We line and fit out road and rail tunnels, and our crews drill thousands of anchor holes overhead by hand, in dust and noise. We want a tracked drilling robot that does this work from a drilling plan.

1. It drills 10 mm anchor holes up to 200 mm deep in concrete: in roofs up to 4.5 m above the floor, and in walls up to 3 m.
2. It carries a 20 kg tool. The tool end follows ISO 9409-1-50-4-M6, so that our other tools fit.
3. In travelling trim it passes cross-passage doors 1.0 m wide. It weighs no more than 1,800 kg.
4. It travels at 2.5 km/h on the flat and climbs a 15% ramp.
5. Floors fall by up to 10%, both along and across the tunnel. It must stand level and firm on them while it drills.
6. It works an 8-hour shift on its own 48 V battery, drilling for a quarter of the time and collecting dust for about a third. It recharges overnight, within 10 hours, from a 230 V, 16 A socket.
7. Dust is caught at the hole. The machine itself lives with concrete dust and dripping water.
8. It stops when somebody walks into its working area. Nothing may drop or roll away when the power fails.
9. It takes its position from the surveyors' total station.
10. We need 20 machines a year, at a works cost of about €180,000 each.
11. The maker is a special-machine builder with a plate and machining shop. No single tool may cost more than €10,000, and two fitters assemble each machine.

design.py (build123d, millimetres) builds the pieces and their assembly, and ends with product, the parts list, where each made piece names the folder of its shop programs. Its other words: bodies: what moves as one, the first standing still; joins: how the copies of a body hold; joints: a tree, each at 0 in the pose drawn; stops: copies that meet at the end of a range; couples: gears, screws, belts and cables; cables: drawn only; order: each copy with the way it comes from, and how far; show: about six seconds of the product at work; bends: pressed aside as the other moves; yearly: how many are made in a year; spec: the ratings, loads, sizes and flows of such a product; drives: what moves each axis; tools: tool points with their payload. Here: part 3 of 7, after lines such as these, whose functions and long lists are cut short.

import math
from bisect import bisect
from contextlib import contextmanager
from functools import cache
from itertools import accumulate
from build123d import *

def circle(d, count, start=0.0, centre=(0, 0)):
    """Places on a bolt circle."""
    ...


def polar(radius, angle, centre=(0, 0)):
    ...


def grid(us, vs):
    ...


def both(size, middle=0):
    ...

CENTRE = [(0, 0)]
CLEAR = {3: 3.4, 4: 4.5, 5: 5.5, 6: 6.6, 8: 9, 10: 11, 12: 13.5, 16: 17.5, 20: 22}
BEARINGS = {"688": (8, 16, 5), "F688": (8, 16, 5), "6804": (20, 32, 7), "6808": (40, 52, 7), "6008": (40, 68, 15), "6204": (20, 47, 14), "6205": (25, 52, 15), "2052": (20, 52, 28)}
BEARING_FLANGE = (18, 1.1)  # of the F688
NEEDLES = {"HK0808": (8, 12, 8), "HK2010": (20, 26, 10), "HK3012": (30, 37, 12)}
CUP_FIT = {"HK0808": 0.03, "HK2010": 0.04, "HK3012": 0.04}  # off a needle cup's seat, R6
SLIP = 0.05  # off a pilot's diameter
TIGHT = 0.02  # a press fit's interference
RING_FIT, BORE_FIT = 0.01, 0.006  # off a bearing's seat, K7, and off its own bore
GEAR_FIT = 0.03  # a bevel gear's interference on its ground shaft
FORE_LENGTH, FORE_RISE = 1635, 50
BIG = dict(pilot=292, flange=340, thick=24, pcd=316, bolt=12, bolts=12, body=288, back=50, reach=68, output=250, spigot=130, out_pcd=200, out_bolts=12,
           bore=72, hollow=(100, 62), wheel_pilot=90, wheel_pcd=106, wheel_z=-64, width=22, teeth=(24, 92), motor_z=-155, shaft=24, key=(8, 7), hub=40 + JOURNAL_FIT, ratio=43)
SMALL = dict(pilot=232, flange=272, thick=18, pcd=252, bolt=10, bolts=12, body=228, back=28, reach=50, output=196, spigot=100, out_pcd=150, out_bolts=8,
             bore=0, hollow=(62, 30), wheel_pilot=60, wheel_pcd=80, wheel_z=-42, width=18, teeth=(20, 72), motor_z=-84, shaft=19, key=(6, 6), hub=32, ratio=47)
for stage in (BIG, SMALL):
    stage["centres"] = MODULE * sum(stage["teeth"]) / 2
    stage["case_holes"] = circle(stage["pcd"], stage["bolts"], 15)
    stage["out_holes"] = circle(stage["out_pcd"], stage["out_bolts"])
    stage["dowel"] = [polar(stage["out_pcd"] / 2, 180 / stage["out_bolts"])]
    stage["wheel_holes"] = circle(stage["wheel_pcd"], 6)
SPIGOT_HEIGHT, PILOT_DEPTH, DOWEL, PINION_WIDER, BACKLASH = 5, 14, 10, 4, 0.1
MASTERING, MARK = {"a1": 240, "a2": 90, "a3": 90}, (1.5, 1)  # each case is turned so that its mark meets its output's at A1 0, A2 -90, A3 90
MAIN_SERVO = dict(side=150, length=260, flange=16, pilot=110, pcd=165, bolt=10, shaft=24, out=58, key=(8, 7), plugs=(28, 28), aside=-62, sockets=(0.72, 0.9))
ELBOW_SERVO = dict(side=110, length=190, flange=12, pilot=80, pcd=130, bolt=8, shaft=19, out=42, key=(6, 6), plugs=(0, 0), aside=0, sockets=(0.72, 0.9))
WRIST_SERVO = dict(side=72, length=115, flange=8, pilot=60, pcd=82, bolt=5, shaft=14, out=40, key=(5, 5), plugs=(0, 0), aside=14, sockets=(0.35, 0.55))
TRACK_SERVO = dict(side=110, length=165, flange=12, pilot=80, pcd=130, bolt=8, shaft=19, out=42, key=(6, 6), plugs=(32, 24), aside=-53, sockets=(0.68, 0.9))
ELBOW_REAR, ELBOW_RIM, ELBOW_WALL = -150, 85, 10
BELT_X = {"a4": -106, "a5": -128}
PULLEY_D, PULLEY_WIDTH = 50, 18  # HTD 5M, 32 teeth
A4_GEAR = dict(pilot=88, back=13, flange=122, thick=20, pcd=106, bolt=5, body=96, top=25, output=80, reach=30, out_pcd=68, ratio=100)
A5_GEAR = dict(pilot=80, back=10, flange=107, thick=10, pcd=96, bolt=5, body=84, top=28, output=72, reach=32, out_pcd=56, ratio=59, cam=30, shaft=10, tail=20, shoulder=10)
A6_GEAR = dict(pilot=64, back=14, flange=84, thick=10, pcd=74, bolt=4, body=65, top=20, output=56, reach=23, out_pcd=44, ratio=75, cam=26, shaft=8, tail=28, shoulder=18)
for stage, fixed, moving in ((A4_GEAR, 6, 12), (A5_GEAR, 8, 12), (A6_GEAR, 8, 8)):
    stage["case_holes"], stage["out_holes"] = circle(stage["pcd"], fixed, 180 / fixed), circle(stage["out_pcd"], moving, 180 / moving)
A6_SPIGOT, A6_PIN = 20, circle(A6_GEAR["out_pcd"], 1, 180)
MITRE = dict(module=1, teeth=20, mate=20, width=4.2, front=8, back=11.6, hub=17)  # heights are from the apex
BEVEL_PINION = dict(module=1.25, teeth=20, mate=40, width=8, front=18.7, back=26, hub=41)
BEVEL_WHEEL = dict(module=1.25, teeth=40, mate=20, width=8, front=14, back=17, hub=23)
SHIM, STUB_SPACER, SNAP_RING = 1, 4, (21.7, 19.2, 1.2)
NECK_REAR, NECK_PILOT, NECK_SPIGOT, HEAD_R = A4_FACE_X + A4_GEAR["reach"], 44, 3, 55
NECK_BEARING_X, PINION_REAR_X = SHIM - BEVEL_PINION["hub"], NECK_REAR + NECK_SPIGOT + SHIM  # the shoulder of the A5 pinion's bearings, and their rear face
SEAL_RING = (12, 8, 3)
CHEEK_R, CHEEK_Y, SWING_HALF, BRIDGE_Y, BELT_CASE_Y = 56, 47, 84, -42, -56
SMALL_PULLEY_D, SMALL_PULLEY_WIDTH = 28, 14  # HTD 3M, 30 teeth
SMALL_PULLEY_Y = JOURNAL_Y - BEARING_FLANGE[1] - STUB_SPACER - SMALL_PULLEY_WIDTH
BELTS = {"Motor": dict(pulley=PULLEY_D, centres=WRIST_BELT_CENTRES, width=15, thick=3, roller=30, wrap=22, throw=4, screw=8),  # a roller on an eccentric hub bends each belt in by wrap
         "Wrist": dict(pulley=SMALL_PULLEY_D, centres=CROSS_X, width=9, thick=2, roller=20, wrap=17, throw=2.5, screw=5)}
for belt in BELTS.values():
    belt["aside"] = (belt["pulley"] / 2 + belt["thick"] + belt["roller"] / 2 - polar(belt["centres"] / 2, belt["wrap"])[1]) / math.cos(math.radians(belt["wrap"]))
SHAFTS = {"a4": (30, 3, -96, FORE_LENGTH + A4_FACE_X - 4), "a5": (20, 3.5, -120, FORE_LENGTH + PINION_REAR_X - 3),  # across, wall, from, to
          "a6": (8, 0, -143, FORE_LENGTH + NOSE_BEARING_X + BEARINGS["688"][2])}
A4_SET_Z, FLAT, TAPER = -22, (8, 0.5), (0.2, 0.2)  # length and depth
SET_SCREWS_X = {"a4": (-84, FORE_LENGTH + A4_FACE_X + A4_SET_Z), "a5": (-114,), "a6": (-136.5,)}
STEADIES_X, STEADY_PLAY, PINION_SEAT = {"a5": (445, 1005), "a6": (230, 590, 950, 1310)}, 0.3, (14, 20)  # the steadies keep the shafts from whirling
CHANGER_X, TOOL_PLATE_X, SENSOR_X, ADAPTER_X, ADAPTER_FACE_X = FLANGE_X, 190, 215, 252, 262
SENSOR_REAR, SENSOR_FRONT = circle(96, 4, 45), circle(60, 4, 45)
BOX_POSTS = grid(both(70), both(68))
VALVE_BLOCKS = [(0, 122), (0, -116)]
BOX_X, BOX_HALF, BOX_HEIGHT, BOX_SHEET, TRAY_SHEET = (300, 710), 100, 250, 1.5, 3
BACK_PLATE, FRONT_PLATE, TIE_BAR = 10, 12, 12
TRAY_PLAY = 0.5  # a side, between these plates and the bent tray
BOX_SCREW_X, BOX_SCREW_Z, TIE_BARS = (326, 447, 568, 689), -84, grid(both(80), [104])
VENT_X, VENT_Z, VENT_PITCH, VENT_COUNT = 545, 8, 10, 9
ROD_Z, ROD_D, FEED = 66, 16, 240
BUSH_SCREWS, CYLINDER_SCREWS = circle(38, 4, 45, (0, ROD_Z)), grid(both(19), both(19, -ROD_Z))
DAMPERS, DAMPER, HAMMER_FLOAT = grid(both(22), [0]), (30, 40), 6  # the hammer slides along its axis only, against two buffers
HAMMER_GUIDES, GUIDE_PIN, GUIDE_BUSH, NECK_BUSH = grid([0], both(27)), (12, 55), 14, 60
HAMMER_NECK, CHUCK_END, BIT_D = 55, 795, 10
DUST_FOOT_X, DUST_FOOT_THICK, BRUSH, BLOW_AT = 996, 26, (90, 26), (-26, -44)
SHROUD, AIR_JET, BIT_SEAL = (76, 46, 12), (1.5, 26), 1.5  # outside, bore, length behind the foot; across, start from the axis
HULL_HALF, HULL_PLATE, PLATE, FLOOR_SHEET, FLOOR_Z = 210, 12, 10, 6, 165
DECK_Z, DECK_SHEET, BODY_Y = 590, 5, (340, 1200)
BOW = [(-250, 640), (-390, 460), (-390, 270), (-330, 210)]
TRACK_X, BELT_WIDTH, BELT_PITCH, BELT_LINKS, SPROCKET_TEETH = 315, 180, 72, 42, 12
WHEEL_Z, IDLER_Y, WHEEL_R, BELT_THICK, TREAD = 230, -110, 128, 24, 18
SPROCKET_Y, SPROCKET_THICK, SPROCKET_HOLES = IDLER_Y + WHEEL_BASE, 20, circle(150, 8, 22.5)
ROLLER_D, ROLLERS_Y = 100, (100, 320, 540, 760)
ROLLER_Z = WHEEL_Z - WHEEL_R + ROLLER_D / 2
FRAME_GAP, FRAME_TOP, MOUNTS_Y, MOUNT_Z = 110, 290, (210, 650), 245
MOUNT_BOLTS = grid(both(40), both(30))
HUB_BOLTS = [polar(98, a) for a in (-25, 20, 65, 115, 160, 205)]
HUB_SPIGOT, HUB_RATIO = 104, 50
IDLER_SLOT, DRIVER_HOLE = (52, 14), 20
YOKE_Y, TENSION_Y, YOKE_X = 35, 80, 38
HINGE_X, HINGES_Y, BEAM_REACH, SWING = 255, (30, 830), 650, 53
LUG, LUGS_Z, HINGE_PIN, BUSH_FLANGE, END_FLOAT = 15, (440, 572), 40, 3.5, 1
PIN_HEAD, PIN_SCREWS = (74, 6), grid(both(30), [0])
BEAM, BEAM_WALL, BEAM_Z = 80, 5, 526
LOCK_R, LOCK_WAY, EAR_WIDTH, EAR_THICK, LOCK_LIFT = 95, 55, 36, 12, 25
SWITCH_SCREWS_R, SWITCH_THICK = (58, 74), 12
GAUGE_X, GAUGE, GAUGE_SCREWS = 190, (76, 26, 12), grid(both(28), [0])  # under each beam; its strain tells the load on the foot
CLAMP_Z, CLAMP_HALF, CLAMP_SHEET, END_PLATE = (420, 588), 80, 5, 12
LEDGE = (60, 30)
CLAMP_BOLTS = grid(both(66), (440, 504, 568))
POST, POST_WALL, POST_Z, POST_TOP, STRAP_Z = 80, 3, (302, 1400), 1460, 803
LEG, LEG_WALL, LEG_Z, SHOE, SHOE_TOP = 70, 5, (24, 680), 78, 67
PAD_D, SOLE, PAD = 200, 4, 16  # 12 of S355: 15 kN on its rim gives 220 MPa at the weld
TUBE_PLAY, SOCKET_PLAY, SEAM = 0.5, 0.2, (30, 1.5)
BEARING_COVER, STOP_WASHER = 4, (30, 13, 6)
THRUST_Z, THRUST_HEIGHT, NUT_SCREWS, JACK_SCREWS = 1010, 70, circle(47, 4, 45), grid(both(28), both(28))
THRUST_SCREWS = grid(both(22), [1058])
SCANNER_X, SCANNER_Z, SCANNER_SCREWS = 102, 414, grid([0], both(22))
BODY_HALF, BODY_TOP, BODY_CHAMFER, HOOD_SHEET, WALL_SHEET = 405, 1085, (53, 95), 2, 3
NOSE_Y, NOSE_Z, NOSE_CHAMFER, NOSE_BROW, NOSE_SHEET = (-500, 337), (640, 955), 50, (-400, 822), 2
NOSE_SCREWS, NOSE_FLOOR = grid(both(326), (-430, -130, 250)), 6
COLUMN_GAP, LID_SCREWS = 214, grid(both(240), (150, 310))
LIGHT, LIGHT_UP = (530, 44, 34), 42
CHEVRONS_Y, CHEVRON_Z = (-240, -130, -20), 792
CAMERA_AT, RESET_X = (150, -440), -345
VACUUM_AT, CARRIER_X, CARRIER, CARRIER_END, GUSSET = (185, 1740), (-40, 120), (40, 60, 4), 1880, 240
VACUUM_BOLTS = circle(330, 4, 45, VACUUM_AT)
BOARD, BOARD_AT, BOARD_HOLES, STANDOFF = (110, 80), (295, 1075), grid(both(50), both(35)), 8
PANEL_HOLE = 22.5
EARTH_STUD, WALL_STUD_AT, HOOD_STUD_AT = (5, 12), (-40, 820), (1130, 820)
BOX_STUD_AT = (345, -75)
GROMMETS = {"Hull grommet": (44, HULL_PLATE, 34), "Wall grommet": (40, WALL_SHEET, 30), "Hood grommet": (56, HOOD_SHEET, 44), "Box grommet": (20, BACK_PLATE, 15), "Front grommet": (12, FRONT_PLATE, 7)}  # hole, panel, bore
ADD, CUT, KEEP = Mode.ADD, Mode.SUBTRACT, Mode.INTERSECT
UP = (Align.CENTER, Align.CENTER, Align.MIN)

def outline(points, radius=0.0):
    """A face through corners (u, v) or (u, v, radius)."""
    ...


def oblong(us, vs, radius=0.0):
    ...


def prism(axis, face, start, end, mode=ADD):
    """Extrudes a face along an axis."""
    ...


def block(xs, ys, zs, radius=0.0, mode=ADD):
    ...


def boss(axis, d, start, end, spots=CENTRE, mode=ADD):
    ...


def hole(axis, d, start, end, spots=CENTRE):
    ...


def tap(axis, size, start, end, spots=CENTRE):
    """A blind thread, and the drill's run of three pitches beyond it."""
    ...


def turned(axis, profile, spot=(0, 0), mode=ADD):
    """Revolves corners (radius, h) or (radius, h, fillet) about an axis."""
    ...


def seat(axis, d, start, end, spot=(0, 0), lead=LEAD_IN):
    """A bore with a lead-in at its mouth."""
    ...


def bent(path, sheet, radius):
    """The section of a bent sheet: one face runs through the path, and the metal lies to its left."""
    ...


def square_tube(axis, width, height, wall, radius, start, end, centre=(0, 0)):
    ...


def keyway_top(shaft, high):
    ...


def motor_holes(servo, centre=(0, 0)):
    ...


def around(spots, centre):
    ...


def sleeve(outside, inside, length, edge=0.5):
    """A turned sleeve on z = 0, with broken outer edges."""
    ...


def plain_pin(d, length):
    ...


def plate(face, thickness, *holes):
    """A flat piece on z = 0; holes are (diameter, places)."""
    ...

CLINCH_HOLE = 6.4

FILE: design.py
@cache
def make_carrier_plate():
    x, y = VACUUM_AT
    edge = [(CARRIER_X[0] - 30, y - 150), (x - 60, y - 188), (x + 80, y - 188), (x + 188, y - 80), (x + 188, y + 80), (x + 80, y + 188), (x - 80, y + 188), (CARRIER_X[0] - 30, CARRIER_END + 10)]
    return plate(outline(edge, 30), PLATE, (8, VACUUM_BOLTS))


# ---------------------------------------------------------------- Nose
NOSE_FLAT = BODY_HALF - NOSE_CHAMFER
BROW_WAY = Vector(0, NOSE_BROW[0] - NOSE_Y[0], NOSE_Z[1] - NOSE_BROW[1]).normalized()
BROW = Plane((0, NOSE_Y[0], NOSE_BROW[1]), (1, 0, 0), Vector(1, 0, 0).cross(BROW_WAY))
BROW_LENGTH = (NOSE_Z[1] - NOSE_BROW[1]) / BROW_WAY.Z
EAVE_Z = NOSE_Z[1] - NOSE_CHAMFER


def brow_y(z):
    return NOSE_Y[0] + (z - NOSE_BROW[1]) * BROW_WAY.Y / BROW_WAY.Z


@cache
def make_right_nose_side():
    (front, rear), (low, top), t = NOSE_Y, NOSE_Z, NOSE_SHEET
    path = [(NOSE_FLAT - 55, low), (NOSE_FLAT, low), (BODY_HALF, low + NOSE_CHAMFER), (BODY_HALF, EAVE_Z), (NOSE_FLAT, top)]
    eave = Plane((BODY_HALF, 0, EAVE_Z), (0, 1, 0), (1, 0, 1))
    bend = (3 + t) * math.tan(math.radians(22.5))
    with BuildPart() as side:
        prism("Y", bent(path, t, 3), front, rear)
        prism("X", outline([(front, NOSE_BROW[1]), (brow_y(EAVE_Z - bend), EAVE_Z - bend), (brow_y(EAVE_Z - bend), top + 5), (front, top + 5)]), NOSE_FLAT - 5, BODY_HALF, CUT)
        slant = NOSE_CHAMFER * math.sqrt(2)
        extrude(eave * outline([(brow_y(EAVE_Z - bend), bend), (NOSE_BROW[0], slant), (front, slant), (front, bend)]), amount=t, dir=-eave.z_dir, mode=CUT)
        for y in CHEVRONS_Y:
            prism("X", outline([(y, CHEVRON_Z), (y + 70, CHEVRON_Z + 62), (y + 115, CHEVRON_Z + 62), (y + 45, CHEVRON_Z), (y + 115, CHEVRON_Z - 62), (y + 70, CHEVRON_Z - 62)], 3), BODY_HALF - t, BODY_HALF, CUT)
        hole("Z", CLEAR[6], low, low + t, [spot for spot in NOSE_SCREWS if spot[0] > 0])
    return side.part


@cache
def make_left_nose_side():
    with BuildPart() as side:
        add(make_right_nose_side())
        mirror(about=Plane.YZ, mode=Mode.REPLACE)
    return side.part


LIGHT_SCREWS = grid(both(LIGHT[0] / 2 - 40), [LIGHT_UP])


@cache
def make_nose_front():
    """The face, the brow and the top, which is slotted to pass the column."""
    (front, rear), (low, top), t = NOSE_Y, NOSE_Z, NOSE_SHEET
    wide, narrow, eave = BODY_HALF - t - 0.2, NOSE_FLAT - t + 0.3, (EAVE_Z - NOSE_BROW[1]) / BROW_WAY.Z - 1.5
    with BuildPart() as nose:
        prism("X", bent([(rear, top), (NOSE_BROW[0], top), (front, NOSE_BROW[1]), (front, low + t + 0.2)], t, 3), -wide, wide)
        for side in both(1):
            prism("Y", outline([(side * wide, low + NOSE_CHAMFER + 1), (side * (NOSE_FLAT - 1), low + t + 0.2), (side * wide, low + t + 0.2)]), front, front + t, CUT)
            extrude(BROW * outline([(side * wide, eave), (side * narrow, BROW_LENGTH - 3), (side * narrow, BROW_LENGTH + 9), (side * wide, BROW_LENGTH + 9)]), amount=9, dir=-BROW.z_dir, mode=CUT)
            block(sorted((side * narrow, side * wide)), (NOSE_BROW[0] - 1, rear), (top - 9, top), mode=CUT)
        block(both(COLUMN_GAP), (-COLUMN_GAP, rear + 300), (top - t, top), COLUMN_GAP, CUT)
        hole("Z", CLINCH_HOLE, top - t, top, LID_SCREWS)
        with Locations(BROW):
            with Locations(*LIGHT_SCREWS):
                Cylinder(CLEAR[6] / 2, 3 * t, mode=CUT)
            with Locations((0, LIGHT_UP), (RESET_X, LIGHT_UP)):
                Cylinder(PANEL_HOLE / 2, 3 * t, mode=CUT)
    return nose.part


@cache
def make_nose_lid():
    with BuildPart() as lid:
        block(both(260), (110, NOSE_Y[1]), (0, NOSE_SHEET), 8)
        hole("Z", 2 * COLUMN_GAP, 0, NOSE_SHEET)
        hole("Z", CLEAR[5], 0, NOSE_SHEET, LID_SCREWS)
    return lid.part


CAMERA_SCREWS = around(grid(both(24), [0]), CAMERA_AT)
NOSE_FLOOR_Z = NOSE_Z[0] + NOSE_SHEET


@cache
def make_nose_floor():
    half = [(NOSE_FLAT - 3, NOSE_Y[0] + 6, 6), (NOSE_FLAT - 3, BODY_Y[0] - 10, 6), (HULL_HALF, BODY_Y[0] - 10), (HULL_HALF, BOW[0][0] - 2)]
    return plate(outline(half + [(-u, *rest) for u, *rest in half[::-1]]), NOSE_FLOOR, (6, NOSE_SCREWS), (CLEAR[5], CAMERA_SCREWS), (14, [CAMERA_AT]))


# ---------------------------------------------------------------- Track units: x runs from the belt's middle
FRAME_WEB, FRAME_WEBS_Y, FRAME_LOW = 16, (TENSION_Y, 430, 790), ROLLER_Z + ROLLER_D / 2 + 4
MOUNT_THICK = TRACK_X - FRAME_GAP / 2 - PLATE - HULL_HALF


@cache
def make_frame_plate():
    """x and y are the machine's y and z."""
    low, rear = ROLLER_Z - 24, FRAME_WEBS_Y[-1] + 25
    with BuildPart() as frame:
        with BuildSketch():
            add(outline([(IDLER_Y - 50, WHEEL_Z - 30), (-20, WHEEL_Z - 30), (50, low), (rear, low), (rear, FRAME_TOP + 8), (0, FRAME_TOP + 8), (IDLER_Y - 50, WHEEL_Z + 30)], 16))
            with Locations(*grid(ROLLERS_Y, [ROLLER_Z])):
                Circle(CLEAR[10] / 2, mode=CUT)
            with Locations((IDLER_Y, WHEEL_Z)):
                SlotCenterToCenter(*IDLER_SLOT, mode=CUT)
            with Locations(*[spot for y in MOUNTS_Y for spot in around(MOUNT_BOLTS, (y, MOUNT_Z))]):
                Circle(DRIVER_HOLE / 2, mode=CUT)  # the frame's screws go in from outside
            with Locations((TENSION_Y + FRAME_WEB + 27, WHEEL_Z)):
                RectangleRounded(46, 80, 8, mode=CUT)  # for the spanner on the tensioning bolt
        extrude(amount=PLATE)
    return frame.part


@cache
def make_frame_web():
    return plate(oblong(both(FRAME_GAP / 2), (FRAME_LOW, FRAME_TOP)), FRAME_WEB, (16, [(0, WHEEL_Z)]))


@cache
def make_frame_mount():
    with BuildPart() as mount:
        block(both(60), both(45), (0, MOUNT_THICK))
        hole("Z", CLEAR[12], 0, MOUNT_THICK, MOUNT_BOLTS)
    return mount.part


@cache
def make_yoke_arm():
    """Its fork pushes on the idler's axle."""
    half = [(YOKE_Y - IDLER_Y, 27), (-20, 27, 4), (-20, 16.25, 2), (16.25, 16.25, 16.25)]
    return plate(outline(half + [(u, -v, *rest) for u, v, *rest in half[::-1]]), PLATE)


@cache
def make_yoke_bar():
    return plate(oblong(both(YOKE_X + PLATE + 4), both(27), 2), FRAME_WEB)


IDLER_HUB, IDLER_RIM, IDLER_WINDOWS = 60, 24, circle(160, 6)


@cache
def make_idler():
    _, outside, width = BEARINGS["6205"]
    r, hub, rim = (outside - RING_FIT) / 2, IDLER_HUB / 2, IDLER_RIM / 2
    half = [(r - 3, hub - width), (r, hub - width), (r, hub - 0.5), (r + 0.5, hub), (39, hub), (40, hub - 1), (40, rim), (WHEEL_R - 2, rim), (WHEEL_R, rim - 2)]
    with BuildPart() as idler:
        turned("Z", half + [(u, -v, *rest) for u, v, *rest in half[::-1]])
        hole("Z", 50, -rim, rim, IDLER_WINDOWS)
    return idler.part


ROLLER_HALF, ROLLER_WAIST = 50, (56, 34)


@cache
def make_roller():
    _, outside, width = BEARINGS["6204"]
    r, end, rim, (waist, gap) = (outside - RING_FIT) / 2, ROLLER_HALF, ROLLER_D / 2, ROLLER_WAIST
    half = [(r - 4, end - width), (r, end - width), (r, end - 0.5), (r + 0.5, end), (rim - 1, end), (rim, end - 1), (rim, gap), (waist / 2, gap)]
    with BuildPart() as roller:
        turned("Z", half + [(u, -v) for u, v in half[::-1]])
    return roller.part


def axle(d, shoulder):
    end, r = FRAME_GAP / 2, d / 2
    half = [(0, end), (r - 0.5, end), (r, end - 0.5), (r, shoulder), (r + 2.5, shoulder)]
    turned("Z", half + [(u, -v) for u, v in half[::-1]])


@cache
def make_roller_axle():
    with BuildPart() as pin:
        axle(BEARINGS["6204"][0], ROLLER_HALF - BEARINGS["6204"][2])
        for end in both(1):
            tap("Z", 10, end * FRAME_GAP / 2, end * (FRAME_GAP / 2 - 20))
    return pin.part


@cache
def make_idler_axle():
    """One bolt from outside clamps it to both frame plates."""
    with BuildPart() as pin:
        axle(BEARINGS["6205"][0], IDLER_HUB / 2 - BEARINGS["6205"][2])
        hole("Z", 13, *both(FRAME_GAP / 2))
    return pin.part


@cache
def make_idler_spacer():
    return sleeve(32, 25.2, (FRAME_GAP - IDLER_HUB) / 2)


@cache
def make_roller_spacer():
    """Stands between a roller bearing's inner ring and the frame plate."""
    return sleeve(27, BEARINGS["6204"][0] + 0.2, FRAME_GAP / 2 - ROLLER_HALF)


@cache
def make_sprocket():
    with BuildPart() as sprocket:
        with BuildSketch():
            Circle(WHEEL_R)
            with PolarLocations(0, SPROCKET_TEETH):
                add(outline([(WHEEL_R - 6, -15), (WHEEL_R + 13, -7, 4), (WHEEL_R + 13, 7, 4), (WHEEL_R - 6, 15)]))
            Circle(65.25, mode=CUT)
            with Locations(*SPROCKET_HOLES):
                Circle(CLEAR[10] / 2, mode=CUT)
        extrude(amount=SPROCKET_THICK)
    return sprocket.part


# ---------------------------------------------------------------- Outriggers
LUG_BACK, STOP_TURN = HULL_HALF - HINGE_X, math.degrees(math.asin((EAR_WIDTH / 2 + 5) / LOCK_R))
LOCK_HOLES = [polar(LOCK_R, LOCK_WAY + turn) for turn in (0, SWING)]
SWITCH_HOLES = [polar(r, LOCK_WAY + SWING) for r in SWITCH_SCREWS_R]
STOP_HOLES = [polar(LOCK_R, LOCK_WAY - STOP_TURN), polar(LOCK_R, LOCK_WAY + SWING + STOP_TURN)]
SLEEVE_Z, BUSH = (LUGS_Z[0] + LUG + END_FLOAT + BUSH_FLANGE, LUGS_Z[1] - BUSH_FLANGE), (48, 58, 40)
POST_BACK, COPE_X = BEAM_REACH - POST / 2, 15


@cache
def make_lower_lug():
    """x runs along the stowed beam, y away from the hull."""
    edge = [(-100, LUG_BACK), (110, LUG_BACK), (110, 116, 70), (-100, 116, 70)]
    return plate(outline(edge), LUG, (HINGE_PIN, CENTRE), (10.5, LOCK_HOLES), (10, STOP_HOLES), (6, PIN_SCREWS), (5, SWITCH_HOLES))


@cache
def make_upper_lug():
    return plate(outline([(-90, LUG_BACK), (90, LUG_BACK), (42, 52, 40), (-42, 52, 40)]), LUG, (HINGE_PIN, CENTRE))


@cache
def make_hinge_pin():
    r, top, (head, high) = (HINGE_PIN - 0.1) / 2, LUGS_Z[1] + LUG - LUGS_Z[0], PIN_HEAD
    with BuildPart() as pin:
        turned("Z", [(0, -high), (head / 2 - 0.5, -high), (head / 2, 0.5 - high), (head / 2, 0), (r, 0), (r, top - 2), (r - 1, top), (0, top)])
        hole("Z", CLEAR[6], -high, 0, PIN_SCREWS)
    return pin.part


@cache
def make_hinge_sleeve():
    return sleeve(BEAM, BUSH[0], SLEEVE_Z[1] - SLEEVE_Z[0], 1)


@cache
def make_beam():
    with BuildPart() as beam:
        square_tube("X", BEAM, BEAM, BEAM_WALL, 10, COPE_X, POST_BACK - END_PLATE)
        hole("Z", BEAM, -BEAM, BEAM)
        hole("Z", 6, -BEAM / 2, BEAM_WALL - BEAM / 2, around(GAUGE_SCREWS, (GAUGE_X, 0)))
    return beam.part


@cache
def make_lock_ear():
    with BuildPart() as ear:
        with BuildSketch():
            add(outline([(0, -EAR_WIDTH / 2), (LOCK_R + 20, -EAR_WIDTH / 2, 14), (LOCK_R + 20, EAR_WIDTH / 2, 14), (0, EAR_WIDTH / 2)]))
            Circle(BEAM / 2, mode=CUT)
            with Locations((LOCK_R, 0)):
                Circle(8, mode=CUT)
        extrude(amount=EAR_THICK)
    return ear.part


@cache
def make_beam_plate():
    return plate(oblong(both(CLAMP_HALF), CLAMP_Z, 6), END_PLATE, (8, CLAMP_BOLTS), (10, [(0, BEAM_Z)]))


@cache
def make_post_clamp():
    flange, front, half = POST_BACK + 1.5, BEAM_REACH + POST / 2, POST / 2 + TUBE_PLAY
    with BuildPart() as clamp:
        prism("Z", bent([(flange, CLAMP_HALF), (flange, half), (front, half), (front, -half), (flange, -half), (flange, -CLAMP_HALF)], CLAMP_SHEET, 5), *CLAMP_Z)
        hole("X", CLEAR[8], flange, flange + CLAMP_SHEET, CLAMP_BOLTS)
    return clamp.part


GUARD_SHEET = 4


@cache
def make_scanner_guard():
    back, front, low, top = BEAM_REACH + POST / 2 + CLAMP_SHEET, BEAM_REACH + SCANNER_X + 40, SCANNER_Z - GUARD_SHEET, SCANNER_Z + 164
    with BuildPart() as guard:
        prism("Y", bent([(front, top), (back, top), (back, low), (front, low)], GUARD_SHEET, 4), -32, 32)
        hole("Z", CLEAR[5], low, SCANNER_Z, around(SCANNER_SCREWS, (BEAM_REACH + SCANNER_X, 0)))
    return guard.part


GUIDE_SCREW, GUIDE_PEG, CAP_SCREW, SHOE_SCREW = [(0, POST_Z[0] + 14)], [(0, POST_Z[0] + 57)], [(0, POST_Z[1] - 12)], [(0, 48)]
PLUG, NUT_FLANGE, NUT_D, SLIDE_THICK = 15, 12, 36, 12
SLIDE_SLEEVE, SLEEVE_HEAD, SCREW_SHANK = (10, SLIDE_THICK + 0.2), (14, 2), 30  # across and long
SLEEVE_HOLE = SLIDE_SLEEVE[0] + 0.2
POST_BORE, SKIRT_HALF = POST - 2 * POST_WALL, POST / 2 + 3


@cache
def make_post():
    with BuildPart() as post:
        square_tube("Z", POST, POST, POST_WALL, 6, *POST_Z)
        hole("X", CLEAR[10], -POST, POST, THRUST_SCREWS)
        hole("X", 3, -POST, POST, GUIDE_SCREW + CAP_SCREW)
        hole("X", 4, -POST, POST, GUIDE_PEG)
    return post.part


@cache
def make_post_ledge():
    """The beam's end plate stands on it, so that the clamp needn't carry by friction."""
    return plate(oblong(both(LEDGE[0] / 2), (CLAMP_Z[0] - LEDGE[1], CLAMP_Z[0]), 2), END_PLATE)


@cache
def make_leg():
    with BuildPart() as leg:
        square_tube("Z", LEG, LEG, LEG_WALL, 10, *LEG_Z)
        hole("X", 5, -LEG, LEG, SHOE_SCREW)
    return leg.part


@cache
def make_leg_plug():
    return plate(oblong(both(LEG / 2 - 3), both(LEG / 2 - 3), 8), PLUG, (NUT_D + 0.4, CENTRE), (5, NUT_SCREWS))


def seam_relief(half, start, end):
    """Clears the weld bead inside the post, which lies on +y."""
    d, deep = SEAM
    hole("Z", d, start, end, [(0, half + d / 2 - deep)])


@cache
def make_leg_slide():
    half = POST_BORE / 2 - 0.3
    with BuildPart() as slide:
        add(plate(oblong(both(half), both(half), 5), SLIDE_THICK, (SCREW_SHANK + 1, CENTRE), (SLEEVE_HOLE, NUT_SCREWS)))
        seam_relief(half, 0, SLIDE_THICK)
    return slide.part


@cache
def make_slide_sleeve():
    """Takes a screw's preload through the slide to the nut's flange; the slide lies free under its head."""
    (d, length), (head, high) = SLIDE_SLEEVE, SLEEVE_HEAD
    with BuildPart() as bush:
        turned("Z", [(CLEAR[5] / 2, 0), (d / 2 - 0.3, 0), (d / 2, 0.3), (d / 2, length), (head / 2, length), (head / 2, length + high), (CLEAR[5] / 2, length + high)])
    return bush.part


@cache
def make_leg_guide():
    low, top, skirt = POST_Z[0], POST_Z[0] + 70, SKIRT_HALF
    with BuildPart() as guide:
        block(both(skirt), both(skirt), (low - 4, low + 24), 8)
        block(both(POST / 2 + TUBE_PLAY), both(POST / 2 + TUBE_PLAY), (low, low + 24), 6, CUT)
        block(both(POST_BORE / 2 - 0.2), both(POST_BORE / 2 - 0.2), (low, top), 4)
        block(both(6), (0, POST / 2), (low, top), mode=CUT)  # for the post's weld bead
        block(both(LEG / 2 + TUBE_PLAY), both(LEG / 2 + TUBE_PLAY), (low - 4, top), 10, CUT)
        hole("X", CLEAR[4], -POST, POST, GUIDE_PEG)
        for side in both(1):
            hole("X", CLEAR[3], side * POST / 2, side * skirt, GUIDE_SCREW)
    return guide.part


@cache
def make_shoe():
    with BuildPart() as shoe:
        block(both(SHOE / 2), both(SHOE / 2), (PAD, SHOE_TOP), 8)
        block(both(LEG / 2 + SOCKET_PLAY), both(LEG / 2 + SOCKET_PLAY), (LEG_Z[0], SHOE_TOP), 10, CUT)
        hole("X", CLEAR[5], -SHOE, SHOE, SHOE_SCREW)
    return shoe.part


@cache
def make_foot_plate():
    return make_ring(PAD_D, 0, PAD - SOLE)


@cache
def make_sole():
    return make_ring(PAD_D, 0, SOLE)

@cache
def make_thrust_block():
    half, top, (_, outside, width) = POST_BORE / 2 - 0.2, THRUST_Z + THRUST_HEIGHT, BEARINGS["2052"]
    with BuildPart() as thrust:
        block(both(half), both(half), (THRUST_Z, top), 5)
        seat("Z", outside - RING_FIT, THRUST_Z, THRUST_Z + width, lead=0.5)
        hole("Z", 42, THRUST_Z, top)
        seam_relief(half, THRUST_Z, top)
        tap("Z", 5, top, top - 11, JACK_SCREWS)
        tap("Z", 5, THRUST_Z, THRUST_Z + 11, JACK_SCREWS)
        for side in both(1):
            tap("X", 10, side * half, side * (half - 15.5), THRUST_SCREWS)
    return thrust.part


@cache
def make_bearing_cover():
    """The leg hangs on it when it is raised."""
    return plate(oblong(both(POST_BORE / 2 - 2), both(POST_BORE / 2 - 2), 5), BEARING_COVER, (44, CENTRE), (CLEAR[5], JACK_SCREWS))


CAP_HALF, CAP_RECESS, CAP_LEADS = POST / 2 + 4, 1.5, grid([-POST / 2 - 15], both(12))


@cache
def make_post_cap():
    low = POST_Z[1] - 38
    with BuildPart() as cap:
        block(both(CAP_HALF), both(CAP_HALF), (low, POST_TOP - 26), 9)
        block(both(CAP_HALF - 3), both(CAP_HALF - 3), (POST_TOP - 26, POST_TOP - 12), 6)
        block(both(CAP_HALF), both(CAP_HALF), (POST_TOP - 12, POST_TOP), 9)
        prism("X", oblong(both(20), (low + 12, POST_TOP - 34), 4), CAP_HALF, CAP_HALF - CAP_RECESS, CUT)
        block((-CAP_HALF - 24, -CAP_HALF + 6), both(27), (POST_Z[1] - 4, POST_TOP - 10), 5)
        block(both(POST / 2 + TUBE_PLAY), both(POST / 2 + TUBE_PLAY), (low, POST_Z[1]), 6, CUT)
        block(both(POST_BORE / 2), both(POST_BORE / 2), (low, POST_TOP - 4), 4, CUT)
        block((-CAP_HALF - 20, 0), both(23), (POST_Z[1] + 4, POST_TOP - 14), 3, CUT)
        hole("Z", 12, POST_Z[1] - 4, POST_Z[1] + 4, CAP_LEADS)
        hole("X", CLEAR[3], -POST, POST, CAP_SCREW)
    return cap.part


# ---------------------------------------------------------------- Drill module: flat pieces have the tool's y and z as their x and y
BOX_INSIDE, BOX_FLOOR = BOX_HALF - BOX_SHEET - TRAY_SHEET, TRAY_SHEET - BOX_HEIGHT / 2
TRAY_BOLTS_Y, FRONT_X = both(60), BOX_X[1] - FRONT_PLATE
VALVE_SCREWS = grid(both(28), [0])
BOX_PORTS, AIR_PORT = [(0, 100), (40, -102), (-40, -102)], (50, -100)  # signals, air, mains


@cache
def make_adapter_plate():
    half = [(45, -152), (45, -94), (92, -88), (92, 88), (45, 94), (45, 165)]
    return plate(outline(half + [(-u, v) for u, v in half[::-1]], 10), ADAPTER_FACE_X - ADAPTER_X, (CLEAR[6], SENSOR_FRONT), (CLEAR[8], BOX_POSTS), (CLEAR[5], [s for at in VALVE_BLOCKS for s in around(VALVE_SCREWS, at)]), (30, CENTRE))


@cache
def make_box_post():
    return sleeve(32, CLEAR[8], BOX_X[0] - ADAPTER_FACE_X)


def box_end(thickness, *holes):
    with BuildPart() as end:
        add(plate(oblong(both(BOX_INSIDE - TRAY_PLAY), (BOX_FLOOR, BOX_HEIGHT / 2 - BOX_SHEET - 0.3), 5), thickness, (CLEAR[6], TIE_BARS), *holes))
        tap("Y", 5, BOX_FLOOR, BOX_FLOOR + 11, grid(TRAY_BOLTS_Y, [thickness / 2]))
    return end.part


@cache
def make_back_plate():
    return box_end(BACK_PLATE, (CLEAR[8], BOX_POSTS + DAMPERS), (GUIDE_BUSH, HAMMER_GUIDES), (GROMMETS["Box grommet"][0], BOX_PORTS))


@cache
def make_front_plate():
    return box_end(FRONT_PLATE, (NECK_BUSH, CENTRE), (ROD_D + 3, grid([0], both(ROD_Z))), (CLEAR[6], CYLINDER_SCREWS), (4, BUSH_SCREWS), (GROMMETS["Front grommet"][0], [AIR_PORT]))


TRAY_BOLTS = grid((BOX_X[0] + BACK_PLATE / 2, BOX_X[1] - FRONT_PLATE / 2), TRAY_BOLTS_Y)
BOX_SCREWS = {side: grid(BOX_SCREW_X, [side * BOX_SCREW_Z]) for side in both(1)}  # high up on the far side


@cache
def make_box_tray():
    side, low = BOX_HALF - BOX_SHEET, -BOX_HEIGHT / 2
    with BuildPart() as tray:
        prism("X", bent([(-side, 16 - BOX_SCREW_Z), (-side, low), (side, low), (side, BOX_SCREW_Z + 16)], TRAY_SHEET, 4), BOX_X[0] - 2, BOX_X[1] + 2)
        hole("Z", CLEAR[5], low, BOX_FLOOR, TRAY_BOLTS)
        hole("Z", EARTH_STUD[0], low, BOX_FLOOR, [BOX_STUD_AT])
        for way, spots in BOX_SCREWS.items():
            hole("Y", CLINCH_HOLE, 0, way * BOX_HALF, spots)
    return tray.part


@cache
def make_box_cover():
    low, top = 7 - BOX_HEIGHT / 2, BOX_HEIGHT / 2
    vents = [(VENT_X + VENT_PITCH * (i - VENT_COUNT // 2), VENT_Z + VENT_PITCH * (k - VENT_COUNT // 2)) for i in range(VENT_COUNT) for k in range(VENT_COUNT)]
    with BuildPart() as cover:
        prism("X", bent([(BOX_HALF, low), (BOX_HALF, top), (-BOX_HALF, top), (-BOX_HALF, -BOX_SCREW_Z - 14)], BOX_SHEET, 3), BOX_X[0] - 2, BOX_X[1] + 2)
        for way, spots in BOX_SCREWS.items():
            hole("Y", CLEAR[5], 0, way * BOX_HALF, spots)
        hole("Y", 6.5, 0, BOX_HALF, vents)
    return cover.part


@cache
def make_tie_bar():
    with BuildPart() as bar:
        length = FRONT_X - BOX_X[0] - BACK_PLATE
        boss("Z", TIE_BAR, 0, length)
        tap("Z", 6, 0, 17)
        tap("Z", 6, length, length - 17)
    return bar.part


ROD_X = (600, DUST_FOOT_X + 6)


@cache
def make_guide_rod():
    with BuildPart() as rod:
        boss("Z", ROD_D, 0, ROD_X[0] - ROD_X[1])
        tap("Z", 8, 0, -17)
    return rod.part


@cache
def make_dust_foot():
    """Rides on the wall round the bit; the suction hose goes on its barbed stub."""
    rear, front, rods = DUST_FOOT_X, DUST_FOOT_X + DUST_FOOT_THICK, grid([0], both(ROD_Z))
    stub = [(front - 20, -16)]
    with BuildPart() as foot:
        prism("X", outline([(-20, -86), (20, -86), (50, -22), (50, 22), (20, 86), (-20, 86), (-50, 22), (-50, -22)], 14), rear, front)
        boss("X", SHROUD[0], rear - SHROUD[2], rear)
        boss("Y", 34, 10, 58, stub)
        turned("Y", [(0, 58), (16, 58), (16, 68), (17, 68), (16, 76), (17, 76), (15.5, 84), (0, 84)], *stub)
        hole("Y", 26, 0, 84, stub)
        hole("X", SHROUD[1], rear - SHROUD[2], front)
        hole("X", 5, rear, rear + 16, [BLOW_AT])  # the air line's socket; as the bit draws out, a 2 s puff from the jet sweeps the hole's mouth into the suction
        nozzle = Vector(rear + 13, 0, 0) + Vector(0, *BLOW_AT).normalized() * AIR_JET[1]
        for d, start, end in ((4, Vector(rear + 13, *BLOW_AT), nozzle), (AIR_JET[0], nozzle, Vector(front - 3 + BRUSH[1], 0, 0))):
            with Locations(Plane(start, z_dir=end - start).location):
                Cylinder(d / 2, (end - start).length, align=UP, mode=CUT)
        hole("X", BRUSH[0] + 0.4, front, front - 3)
        hole("X", ROD_D + 0.2, rear, ROD_X[1], rods)
        hole("X", CLEAR[8], rear, front, rods)
        hole("X", 25, front, front - 9, rods)
    return foot.part


@cache
def make_bit_seal():
    """Shuts the dust foot's back round the bit; its six petals let the chuck through."""
    with BuildPart() as seal:
        with BuildSketch():
            Circle(SHROUD[0] / 2)
            Circle(BIT_D / 2 + 0.5, mode=CUT)
            with PolarLocations(0, 3):
                Rectangle(SHROUD[1] - 1, 1, mode=CUT)
        extrude(amount=BIT_SEAL)
    return seal.part


# ---------------------------------------------------------------- Bought: fasteners and bearings
CAP_HEAD = {3: 5.5, 4: 7, 5: 8.5, 6: 10, 8: 13, 10: 16, 12: 18, 20: 30}
BUTTON_HEAD = {3: (5.7, 1.65), 4: (7.6, 2.2), 5: (9.5, 2.75), 6: (10.5, 3.3), 8: (14, 4.4), 10: (17.5, 5.5)}
STANDARDS = {"Cap screw": "ISO4762", "Button screw": "ISO7380", "Set screw": "ISO4026", "Hexagon bolt": "ISO4017"}


def hexagon(across, start, end, mode=ADD):
    prism("Z", outline(circle(across / math.cos(math.radians(30)), 6)), start, end, mode)


@cache
def make_screw(kind, d, length):
    shank = [(0, -length), (d / 2 - 0.1 * d, -length), (d / 2, 0.1 * d - length)]
    with BuildPart() as screw:
        if kind == "Cap screw":
            r = CAP_HEAD[d] / 2
            turned("Z", shank + [(d / 2, 0), (r, 0), (r, 0.9 * d), (r - 0.1 * d, d), (0, d)])
            hexagon(0.8 * d, d, 0.45 * d, CUT)
        elif kind == "Button screw":
            across, high = BUTTON_HEAD[d]
            turned("Z", shank + [(d / 2, 0), (across / 2, 0), (across / 2, 0.15 * high), (0.4 * across, 0.65 * high), (0.22 * across, high), (0, high)])
            hexagon(0.6 * d, high, 0.4 * high, CUT)
        else:
            turned("Z", shank + [(d / 2, 0), (0, 0)])
            hexagon(*((d / 2, 0, -0.4 * d, CUT) if kind == "Set screw" else (1.5 * d, 0, 0.625 * d)))
    return screw.part


@cache
def make_ring(outside, inside, height):
    """A washer, a seal, a ring nut or a bearing's ring."""
    with BuildPart() as ring:
        boss("Z", outside, 0, height)
        if inside:
            hole("Z", inside, 0, height)
    return ring.part


@cache
def make_race(size, outer):
    bore, outside, width = BEARINGS[size]
    between = bore + 0.32 * (outside - bore)
    with BuildPart() as race:
        add(make_ring(outside, between + 0.04, width) if outer else make_ring(between, bore - BORE_FIT, width))
        if outer and size.startswith("F"):
            add(make_ring(BEARING_FLANGE[0], outside - 1, BEARING_FLANGE[1]))
    return race.part


def make_plain_bearing(bore, outside, width, play=0.04):
    """A needle cup or a wrapped bush."""
    return make_ring(outside, bore + play, width)


@cache
def make_pinion_race(outer):
    bore, outside, width = BEARINGS["6008"]
    play = 0.02 * outer
    with BuildPart() as race:
        add(make_race("6008", outer))
        turned("Z", [(r, z) for r, side in ((bore / 2 + 2, -1), (outside / 2 - 4 + play, 1)) for z in both(side * (4 + play), width / 2)], mode=CUT if outer else ADD)
    return race.part


@cache
def make_plug(d, length):
    """DIN 906; z = 0 is its top."""
    with BuildPart() as plug:
        turned("Z", [(0, -length), (d / 2 - 0.8, -length), (d / 2, 0.8 - length), (d / 2, 0), (0, 0)])
        hexagon(d / 2, 0, -length / 2, CUT)
    return plug.part


@cache
def make_t_nut():
    """DIN 508, M12 for a 14 slot; z = 0 is its shoulder."""
    with BuildPart() as nut:
        block(both(11), both(11), (0, 8))
        block(both(11), both(IDLER_SLOT[1] / 2 - 0.15), (-8, 0))
        hole("Z", 12, -8, 8)
    return nut.part


@cache
def make_stop_nut():
    with BuildPart() as nut:
        add(make_nut(13, 8, 6.8))
        turned("Z", [(4, 6.8), (6.1, 6.8), (5.2, 9.2), (4, 9.2)])
    return nut.part


@cache
def make_shoulder_screw():
    """ISO 7379; z = 0 is its shoulder."""
    d, length = GUIDE_PIN
    with BuildPart() as screw:
        turned("Z", [(0, -16), (4, -16), (5, -15), (5, 0), (d / 2, 0), (d / 2, length), (9, length), (9, length + 9), (0, length + 9)])
        hexagon(6, length + 9, length + 4, CUT)
    return screw.part


@cache
def make_nut(across, d, height):
    with BuildPart() as nut:
        hexagon(across, 0, height)
        hole("Z", d, 0, height)
    return nut.part


@cache
def make_dowel(d, length):
    return plain_pin(d, length)


@cache
def make_clinch_nut():
    with BuildPart() as nut:
        turned("Z", [(2.5, -0.9), (CLINCH_HOLE / 2, -0.9), (CLINCH_HOLE / 2, 0), (4.35, 0), (4.35, 2), (2.5, 2)])
    return nut.part


@cache
def make_standoff():
    with BuildPart() as standoff:
        hexagon(5.5, 0, STANDOFF)
        boss("Z", 3, 0, -4)
        hole("Z", 3, STANDOFF, STANDOFF - 6)
    return standoff.part


GROOVE, CORD = (2.3, 4), 3


@cache
def make_o_ring(pilot):
    with BuildPart() as ring:
        Torus(pilot / 2 - GROOVE[0] + CORD / 2, CORD / 2)
    return ring.part


@cache
def make_hinge_bush():
    outside, flange, length = BUSH
    with BuildPart() as bush:
        turned("Z", [(HINGE_PIN / 2, 0), (flange / 2, 0), (flange / 2, BUSH_FLANGE), ((outside + TIGHT) / 2, BUSH_FLANGE), ((outside + TIGHT) / 2, length), (HINGE_PIN / 2, length)])
    return bush.part


# ---------------------------------------------------------------- Bought: motors and gears inside
SERVOS = {"Main": MAIN_SERVO, "Elbow": ELBOW_SERVO, "Wrist": WRIST_SERVO, "Track": TRACK_SERVO}


def servo_sockets(servo):
    """Where the power and the resolver lead plug in."""
    return [(-servo["side"] / 2 - (plug / 2 + 4 if plug else 6), servo["aside"], -share * servo["length"]) for share, plug in zip(servo["sockets"], servo["plugs"])]


@cache
def make_servo(kind):
    """Stator, brake and resolver in their case; z = 0 is the flange's face."""
    servo = SERVOS[kind]
    half, length, flange = servo["side"] / 2, servo["length"], servo["flange"]
    notch = servo["pcd"] / 8 ** 0.5 - 0.85 * servo["bolt"] - 1
    with BuildPart() as case:
        block(both(half), both(half), (-0.8 * length, 0), half / 8)
        turned("Z", [(0, -0.8 * length), (half - 2, -0.8 * length), (half - 2, -length, half / 10), (0, -length)])
        boss("Z", servo["pilot"] - SLIP, 0, 3)
        for u, v in grid(both(1), both(1)):
            block(sorted((u * notch, u * 2 * half)), sorted((v * notch, v * 2 * half)), (-length, -flange), servo["bolt"] / 2, CUT)
        hole("Z", CLEAR[servo["bolt"]], 0, -flange, motor_holes(servo))
        for (x, y, z), plug in zip(servo_sockets(servo), servo["plugs"]):
            boss("X", plug or 14, 4 - half, x, [(0 if plug else y, z)])
            if plug:
                boss("Y", plug, plug / 2 + 2, y, [(x, z)])
        hole("Z", servo["shaft"] + 0.1, 3, -0.92 * length)
        hole("Z", half + 1, -0.12 * length, -0.6 * length)
        hole("Z", 1.2 * half + 1, -0.68 * length, -0.74 * length)
    return case.part


def keyed(d, key, start, end, mode=ADD):
    """A key on +x of a shaft, or the keyway that takes it."""
    block((0, keyway_top(d, key[1]) - 0.3 * (mode is ADD)), both(key[0] / 2 - 0.02 * (mode is ADD)), (start, end), mode=mode)


@cache
def make_rotor(kind):
    servo = SERVOS[kind]
    half, length = servo["side"] / 2, servo["length"]
    with BuildPart() as rotor:
        boss("Z", servo["shaft"], 0.1 - 0.92 * length, servo["out"])
        boss("Z", half, -0.12 * length - 0.1, 0.1 - 0.6 * length)
        boss("Z", 1.2 * half, -0.68 * length - 0.1, 0.1 - 0.74 * length)
        keyed(servo["shaft"], servo["key"], 12, servo["out"] - 3)
    return rotor.part


REDUCERS = {"Main": BIG, "Elbow": SMALL}
O_RING_Z = -7


def mark(radius, start, end):
    """A mastering notch on +x."""
    block((radius - MARK[1], radius + 1), both(MARK[0] / 2), (start, end), mode=CUT)


@cache
def make_reducer_case(kind):
    s = REDUCERS[kind]
    bore, pilot, back, top, (deep, wide) = s["output"] / 2 + 0.05, (s["pilot"] - SLIP) / 2, -s["back"], s["reach"] - 8, GROOVE
    with BuildPart() as case:
        turned("Z", [(bore, back), (pilot - 8, back), (pilot - 8, -PILOT_DEPTH), (pilot - 1, -PILOT_DEPTH), (pilot, 1 - PILOT_DEPTH), (pilot, O_RING_Z - wide / 2), (s["pilot"] / 2 - deep, O_RING_Z - wide / 2),
                     (s["pilot"] / 2 - deep, O_RING_Z + wide / 2), (pilot, O_RING_Z + wide / 2), (pilot, 0), (s["flange"] / 2, 0), (s["flange"] / 2, s["thick"], 2), (s["body"] / 2, s["thick"]), (s["body"] / 2, top, 2),
                     (bore, top), (bore, 20), (bore - 12, 20), (bore - 12, -6), (bore, -6)])
        hole("Z", CLEAR[s["bolt"]], 0, s["thick"], s["case_holes"])
        mark(s["body"] / 2, top - 10, top)
    return case.part


@cache
def make_reducer_output(kind):
    s = REDUCERS[kind]
    r, back, face, spigot, hollow = s["output"] / 2, -s["back"], s["reach"], (s["spigot"] - SLIP) / 2, s["hollow"][0] / 2
    with BuildPart() as carrier:
        turned("Z", [(hollow, back), (r, back), (r, -6.05), (r - 12, -6.05), (r - 12, 20.05), (r, 20.05), (r, face), (spigot, face), (spigot, face + SPIGOT_HEIGHT - 0.5), (spigot - 0.5, face + SPIGOT_HEIGHT),
                     (s["bore"] / 2, face + SPIGOT_HEIGHT), (s["bore"] / 2, face - 20), (hollow, face - 20), (hollow, 20), (hollow + 8, 20), (hollow + 8, 0), (hollow, 0)])
        hole("Z", 12, face, face - 24, s["out_holes"])
        hole("Z", DOWEL - TIGHT, face, face - 12, s["dowel"])
        mark(r, face - 7, face)
    return carrier.part


@cache
def make_reducer_input(kind):
    s = REDUCERS[kind]
    (outside, inside), z, pilot = s["hollow"], s["wheel_z"], (s["wheel_pilot"] - SLIP) / 2
    with BuildPart() as crank:
        turned("Z", [(inside / 2, z - 6), (pilot, z - 6), (pilot, z), (s["wheel_pcd"] / 2 + 8, z), (s["wheel_pcd"] / 2 + 8, z + 12), (outside / 2 - 0.05, z + 12), (outside / 2 - 0.05, s["reach"] - 20.05), (inside / 2, s["reach"] - 20.05)])
        turned("Z", [(inside / 2, 0.05), (outside / 2 + 7.95, 0.05), (outside / 2 + 7.95, 19.95), (inside / 2, 19.95)])
        hole("Z", 6, z, z + 12, s["wheel_holes"])
    return crank.part


WRIST_GEARS = {"A4": A4_GEAR, "A5": A5_GEAR, "A6": A6_GEAR}
A4_SCREW_Z = 8


def screw_seat(s):
    """How far above the mounting face the case's screws bear."""
    return A4_SCREW_Z if s is A4_GEAR else s["thick"] - 4.5


@cache
def make_gear_case(axis):
    """A wrist reducer's toothed ring and its crossed-roller bearing's outer ring; z = 0 is its mounting face."""
    s = WRIST_GEARS[axis]
    bore, pilot = s["output"] / 2, (s["pilot"] - SLIP) / 2
    with BuildPart() as case:
        turned("Z", [(bore, -s["back"]), (pilot - 0.5, -s["back"]), (pilot, 0.5 - s["back"]), (pilot, 0), (s["flange"] / 2, 0), (s["flange"] / 2, s["thick"], 1.5), (s["body"] / 2, s["thick"]), (s["body"] / 2, s["top"], 1),
                     (bore, s["top"]), (bore, s["top"] - 4), (bore + 2, s["top"] - 4), (bore + 2, s["top"] - 10), (bore, s["top"] - 10)])
        hole("Z", CLEAR[s["bolt"]], 0, s["thick"], s["case_holes"])
        for u, v in s["case_holes"]:
            prism("Z", Rot(0, 0, math.degrees(math.atan2(v, u))) * oblong((s["pcd"] / 2 - s["bolt"], s["flange"]), both(s["bolt"]), s["bolt"]), screw_seat(s), s["thick"], CUT)
        if s is not A5_GEAR:
            mark(s["body"] / 2, s["top"] - 4, s["top"])
    return case.part


@cache
def make_gear_output(axis):
    """The output flange and the bearing's inner ring."""
    s = WRIST_GEARS[axis]
    r, face, top = (s["output"] - SLIP) / 2, s["reach"], s["top"]
    rim = [(r, top - 9.95), (r + 2, top - 9.95), (r + 2, top - 4.05), (r, top - 4.05), (r, face)]
    with BuildPart() as output:
        if s is A4_GEAR:
            spigot = (NECK_PILOT - SLIP) / 2
            turned("Z", [(24, -5), (r, -5), *rim, (spigot, face), (spigot, face + NECK_SPIGOT), (13, face + NECK_SPIGOT), (13, 20), (28, 20), (28, -3.05), (24, -3.05)])
            hole("Z", CLEAR[5], -5, face, s["out_holes"])
        else:
            turned("Z", [(s["cam"] / 2, 2 - s["back"]), (r, 2 - s["back"]), *rim, (0, face), (0, face - 13), (s["cam"] / 2, face - 13)])
            hole("Z", 5, face, face - 12, s["out_holes"])
        if s is A6_GEAR:
            boss("Z", A6_SPIGOT - SLIP, face, face + 4)
            hole("Z", 5 - TIGHT, face, face - 7, A6_PIN)
        if s is not A5_GEAR:
            mark(r, top + 0.5, face)
    return output.part


@cache
def make_gear_input(axis):
    s = WRIST_GEARS[axis]
    with BuildPart() as shaft:
        if s is A4_GEAR:
            turned("Z", [(15, -32), (21, -32), (21, -3), (27.95, -3), (27.95, 19.95), (12, 19.95), (12, -4), (15, -4)])
            hole("X", 5, 0, 21, [(0, A4_SET_Z)])
        else:
            boss("Z", s["cam"] - 0.1, 2 - s["back"], s["reach"] - 13.05)
            boss("Z", s["shaft"] + 6, -s["shoulder"], 2 - s["back"])
            boss("Z", s["shaft"], -s["tail"], -s["shoulder"])
    return shaft.part


def bevel_gear(gear, behind):
    """Straight teeth, 20 degrees, with a gap on +x; the apex is the origin. behind: the corners of the hub and the bore."""
    m, teeth = gear["module"], gear["teeth"]
    pitch = math.atan2(teeth, gear["mate"])
    cone, base = m * teeth / 2 / math.sin(pitch), math.asin(math.sin(pitch) * math.cos(math.radians(20)))
    inner = 1 - gear["width"] / cone
    on_end = lambda share, h: (share * cone / math.sin(pitch) - h / math.tan(pitch), h)
    tip = lambda share: on_end(share, share * (cone * math.cos(pitch) - m * math.sin(pitch)))
    turned("Z", [(behind[-1][0], gear["front"]), on_end(inner, gear["front"]), tip(inner), tip(1), on_end(1, gear["back"]), *behind])
    roll = lambda a: math.acos(min(math.cos(a) / math.cos(base), 1)) / math.sin(base) - math.acos(min(math.tan(base) / math.tan(a), 1))
    half = lambda a: (math.pi / 2 + BACKLASH / 2 / m) / teeth + roll(a) - roll(pitch)
    root, top = (pitch + math.atan(h * m / cone) for h in (-1.25, 1.3))
    ray = lambda a, turn: Vector(math.sin(a) * math.cos(turn), math.sin(a) * math.sin(turn), math.cos(a))
    foot, sections = max(root, base), []
    for reach in (0.9 * inner * cone, 1.1 * cone):
        at = lambda a, side: (way := ray(a, side * half(a))) * (reach / way.dot(ray(pitch, 0)))
        edges = [Edge.make_spline([at(foot + (top - foot) * k / 4, side) for k in range(5)]) for side in both(1)]
        edges += [Edge.make_line(at(a, -1), at(a, 1)) for a in (root, top)]
        edges += [Edge.make_line(at(root, side), at(foot, side)) for side in both(1) if foot > root]
        sections.append(Wire.combine(edges)[0])
    gap = Solid.make_loft(sections, True)
    add([Rot(0, 0, 360 * k / teeth) * gap for k in range(teeth)], mode=CUT)


def hubbed_bevel(gear, hub, shaft):
    with BuildPart() as wheel:
        bevel_gear(gear, [(hub / 2, gear["back"]), (hub / 2, gear["hub"]), ((shaft - GEAR_FIT) / 2, gear["hub"])])
    return wheel.part


@cache
def make_mitre_gear():
    return hubbed_bevel(MITRE, 14, SHAFTS["a6"][0])


@cache
def make_bevel_wheel():
    return hubbed_bevel(BEVEL_WHEEL, 20, A5_GEAR["shaft"])


PINION_CUP_H = 21


@cache
def make_bevel_pinion():
    """Its hollow shank carries its two bearings and their snap ring, and its nose a needle cup and a seal for the A6 shaft."""
    r, shank, (_, cup, width) = BEARINGS["6804"][0] / 2, (PINION_SEAT[0] + GEAR_FIT) / 2, NEEDLES["HK0808"]
    back, collar, ring, end, (_, groove, wide) = BEVEL_PINION["back"], BEVEL_PINION["hub"], -PINION_REAR_X, FORE_LENGTH - SHAFTS["a5"][3], SNAP_RING
    floor = PINION_CUP_H + width + SEAL_RING[2]
    with BuildPart() as gear:
        bevel_gear(BEVEL_PINION, [(r, back), (r, back + 3), (r + 1.5, back + 3), (r + 1.5, collar), (r, collar), (r, ring), (groove / 2, ring), (groove / 2, ring + wide), (r, ring + wide), (r, end),
                                  (shank, end), (shank, end + PINION_SEAT[1] - 1.5), (shank - 0.5, end + PINION_SEAT[1] - 1), (4.5, end + PINION_SEAT[1] - 1), (4.5, floor), ((cup - CUP_FIT["HK0808"]) / 2, floor)])
    return gear.part


def pulley_rim(d, width):
    turned("Z", [(0, 0), (d / 2 + 2.5, 0), (d / 2 + 2.5, 1), (d / 2, 1), (d / 2, width - 1), (d / 2 + 2.5, width - 1), (d / 2 + 2.5, width), (0, width)])


MOTOR_HUB_X, PULLEY_HUB, INNER_CUP = ELBOW_REAR + 8, (44, 28), {"a4": "HK2010", "a5": "HK0808"}
PULLEY_SET_Z = {axis: SET_SCREWS_X[axis][0] - x for axis, x in BELT_X.items()}


@cache
def make_shaft_pulley(axis):
    """Holds the needle cup of the next shaft inside it."""
    _, outside, width = NEEDLES[INNER_CUP[axis]]
    with BuildPart() as pulley:
        pulley_rim(PULLEY_D, PULLEY_WIDTH)
        if PULLEY_SET_Z[axis] > PULLEY_WIDTH:
            boss("Z", PULLEY_HUB[0], PULLEY_WIDTH, PULLEY_HUB[1])
        hole("Z", SHAFTS[axis][0], width, PULLEY_HUB[1])
        hole("Z", outside - CUP_FIT[INNER_CUP[axis]], 0, width)
        hole("X", 5, 0, PULLEY_D / 2, [(0, PULLEY_SET_Z[axis])])
    return pulley.part


@cache
def make_motor_pulley(axis):
    rear = MOTOR_HUB_X - BELT_X[axis]
    with BuildPart() as pulley:
        pulley_rim(PULLEY_D, PULLEY_WIDTH)
        boss("Z", 30, rear, 0)
        hole("Z", WRIST_SERVO["shaft"], rear, PULLEY_WIDTH)
        keyed(WRIST_SERVO["shaft"], WRIST_SERVO["key"], rear, PULLEY_WIDTH, CUT)
        hole("X", 5, 0, -15, [(0, rear + 7)])
    return pulley.part


@cache
def make_wrist_pulley():
    with BuildPart() as pulley:
        pulley_rim(SMALL_PULLEY_D, SMALL_PULLEY_WIDTH)
        hole("Z", 8, 0, SMALL_PULLEY_WIDTH)
        hole("X", 4, 0, SMALL_PULLEY_D / 2, [(0, SMALL_PULLEY_WIDTH / 2)])
    return pulley.part


@cache
def make_belt(kind):
    """Its roller lies on +y."""
    s = BELTS[kind]
    run, rise = polar(1, s["wrap"])

    def course(out):
        r, far = s["pulley"] / 2 + out, s["centres"]
        high = r * (1 + rise) / run
        return outline([(-r, -r), (far + r, -r), (far + r, high), (far / 2, (r - far / 2 * rise) / run, s["roller"] / 2 + s["thick"] - out), (-r, high)], r)

    with BuildPart() as belt:
        prism("Z", course(s["thick"]), 0, s["width"])
        prism("Z", course(0), 0, s["width"], CUT)
    return belt.part


ROLLER_LIFTS = {**{axis: x + 1 - ELBOW_REAR - ELBOW_WALL for axis, x in BELT_X.items()}, "a6": BELT_CASE_Y - SMALL_PULLEY_Y - SMALL_PULLEY_WIDTH + 2}
WRIST_HUB_HEIGHT = 16


def roller_bore(s, play):
    """The corners of a tensioning roller's bearing."""
    r, top = 0.35 * s["roller"] + play, s["width"] + 1
    return [(r, 0), (r, 3 - play), (r + 1.5, 3 - play), (r + 1.5, top - 3 + play), (r, top - 3 + play), (r, top)]


@cache
def make_tension_roller(kind):
    s = BELTS[kind]
    with BuildPart() as roller:
        turned("Z", roller_bore(s, 0.05) + [(s["roller"] / 2, s["width"] + 1), (s["roller"] / 2, 0)])
    return roller.part


@cache
def make_tension_hub(kind, lift):
    """It is turned about its screw, which lies on +x, until the belt is tight; then the screw clamps it."""
    s = BELTS[kind]
    corners, screw = [(r, h + lift) for r, h in roller_bore(s, 0)], [(s["throw"], 0)]
    r, top = corners[-1]
    with BuildPart() as hub:
        if kind == "Motor":
            turned("Z", [(0, 0), (r, 0), *corners[1:], (0, top)])
            hexagon(22, 0, 10)
            hole("Z", s["screw"], 0, 14, screw)
        else:
            turned("Z", [(0, 0), (r, 0), *corners[1:-1], (r, WRIST_HUB_HEIGHT), (0, WRIST_HUB_HEIGHT)])
            hole("Z", CLEAR[s["screw"]], 0, WRIST_HUB_HEIGHT, screw)
            hole("Z", 2.5, WRIST_HUB_HEIGHT, WRIST_HUB_HEIGHT - 5, [(-4, 0)])
    return hub.part


COUPLING_X, COUPLING_R, COUPLING_SET_X = (-178, -160, -143, -131), 16, -168


@cache
def make_shaft_coupling():
    """Its bellows takes up the forearm's growth."""
    rear, start, end, front = COUPLING_X
    folds = [(COUPLING_R - 1 - 3 * (k % 2 == 0), start + (end - start) * k / 10) for k in range(11)]
    with BuildPart() as coupling:
        turned("Z", [(0, rear), (COUPLING_R, rear), (COUPLING_R, start), *folds, (COUPLING_R, end), (COUPLING_R, front), (0, front)])
        hole("Z", WRIST_SERVO["shaft"], rear, start)
        keyed(WRIST_SERVO["shaft"], WRIST_SERVO["key"], rear, start, CUT)
        hole("Z", 21, start, end)
        hole("Z", SHAFTS["a6"][0], end, front)
        hole("X", 4, 0, -COUPLING_R, [(0, COUPLING_SET_X)])
        hole("X", 4, 0, COUPLING_R, [(0, *SET_SCREWS_X["a6"])])
    return coupling.part


# ---------------------------------------------------------------- Bought: tracks and jacks
SPROCKET_SEAT = TRACK_X - SPROCKET_THICK / 2 - HULL_HALF


@cache
def make_hub_spindle():
    """z = 0 is the hull's outer face."""
    with BuildPart() as spindle:
        turned("Z", [(40, -HULL_PLATE), (HUB_SPIGOT / 2, -HULL_PLATE), (HUB_SPIGOT / 2, 0), (110, 0), (110, 15), (65, 15), (65, 70), (45, 70), (45, 130), (50, 130), (50, 150), (20, 150), (20, 4 - HULL_PLATE), (40, 4 - HULL_PLATE)])
        block(both(120), (-120, FLOOR_Z - WHEEL_Z), (0, 15), mode=CUT)
        hole("Z", CLEAR[10], 0, 15, HUB_BOLTS)
    return spindle.part


@cache
def make_hub_drum():
    with BuildPart() as drum:
        turned("Z", [(45.05, 70.1), (65, 70.1), (65, SPROCKET_SEAT - 12), (86, SPROCKET_SEAT - 12), (86, SPROCKET_SEAT), (65, SPROCKET_SEAT), (65, 178, 6), (0, 178), (0, 166), (50.05, 166), (50.05, 129.9), (45.05, 129.9)])
        hole("Z", 10, SPROCKET_SEAT, SPROCKET_SEAT - 12, SPROCKET_HOLES)
    return drum.part


@cache
def make_hub_sun():
    with BuildPart() as sun:
        boss("Z", 39.9, -4, 165.9)
        boss("Z", 60, 150.1, 165.9)
        hole("Z", TRACK_SERVO["shaft"], -4, 36)
        keyed(TRACK_SERVO["shaft"], TRACK_SERVO["key"], -4, 36, CUT)
    return sun.part
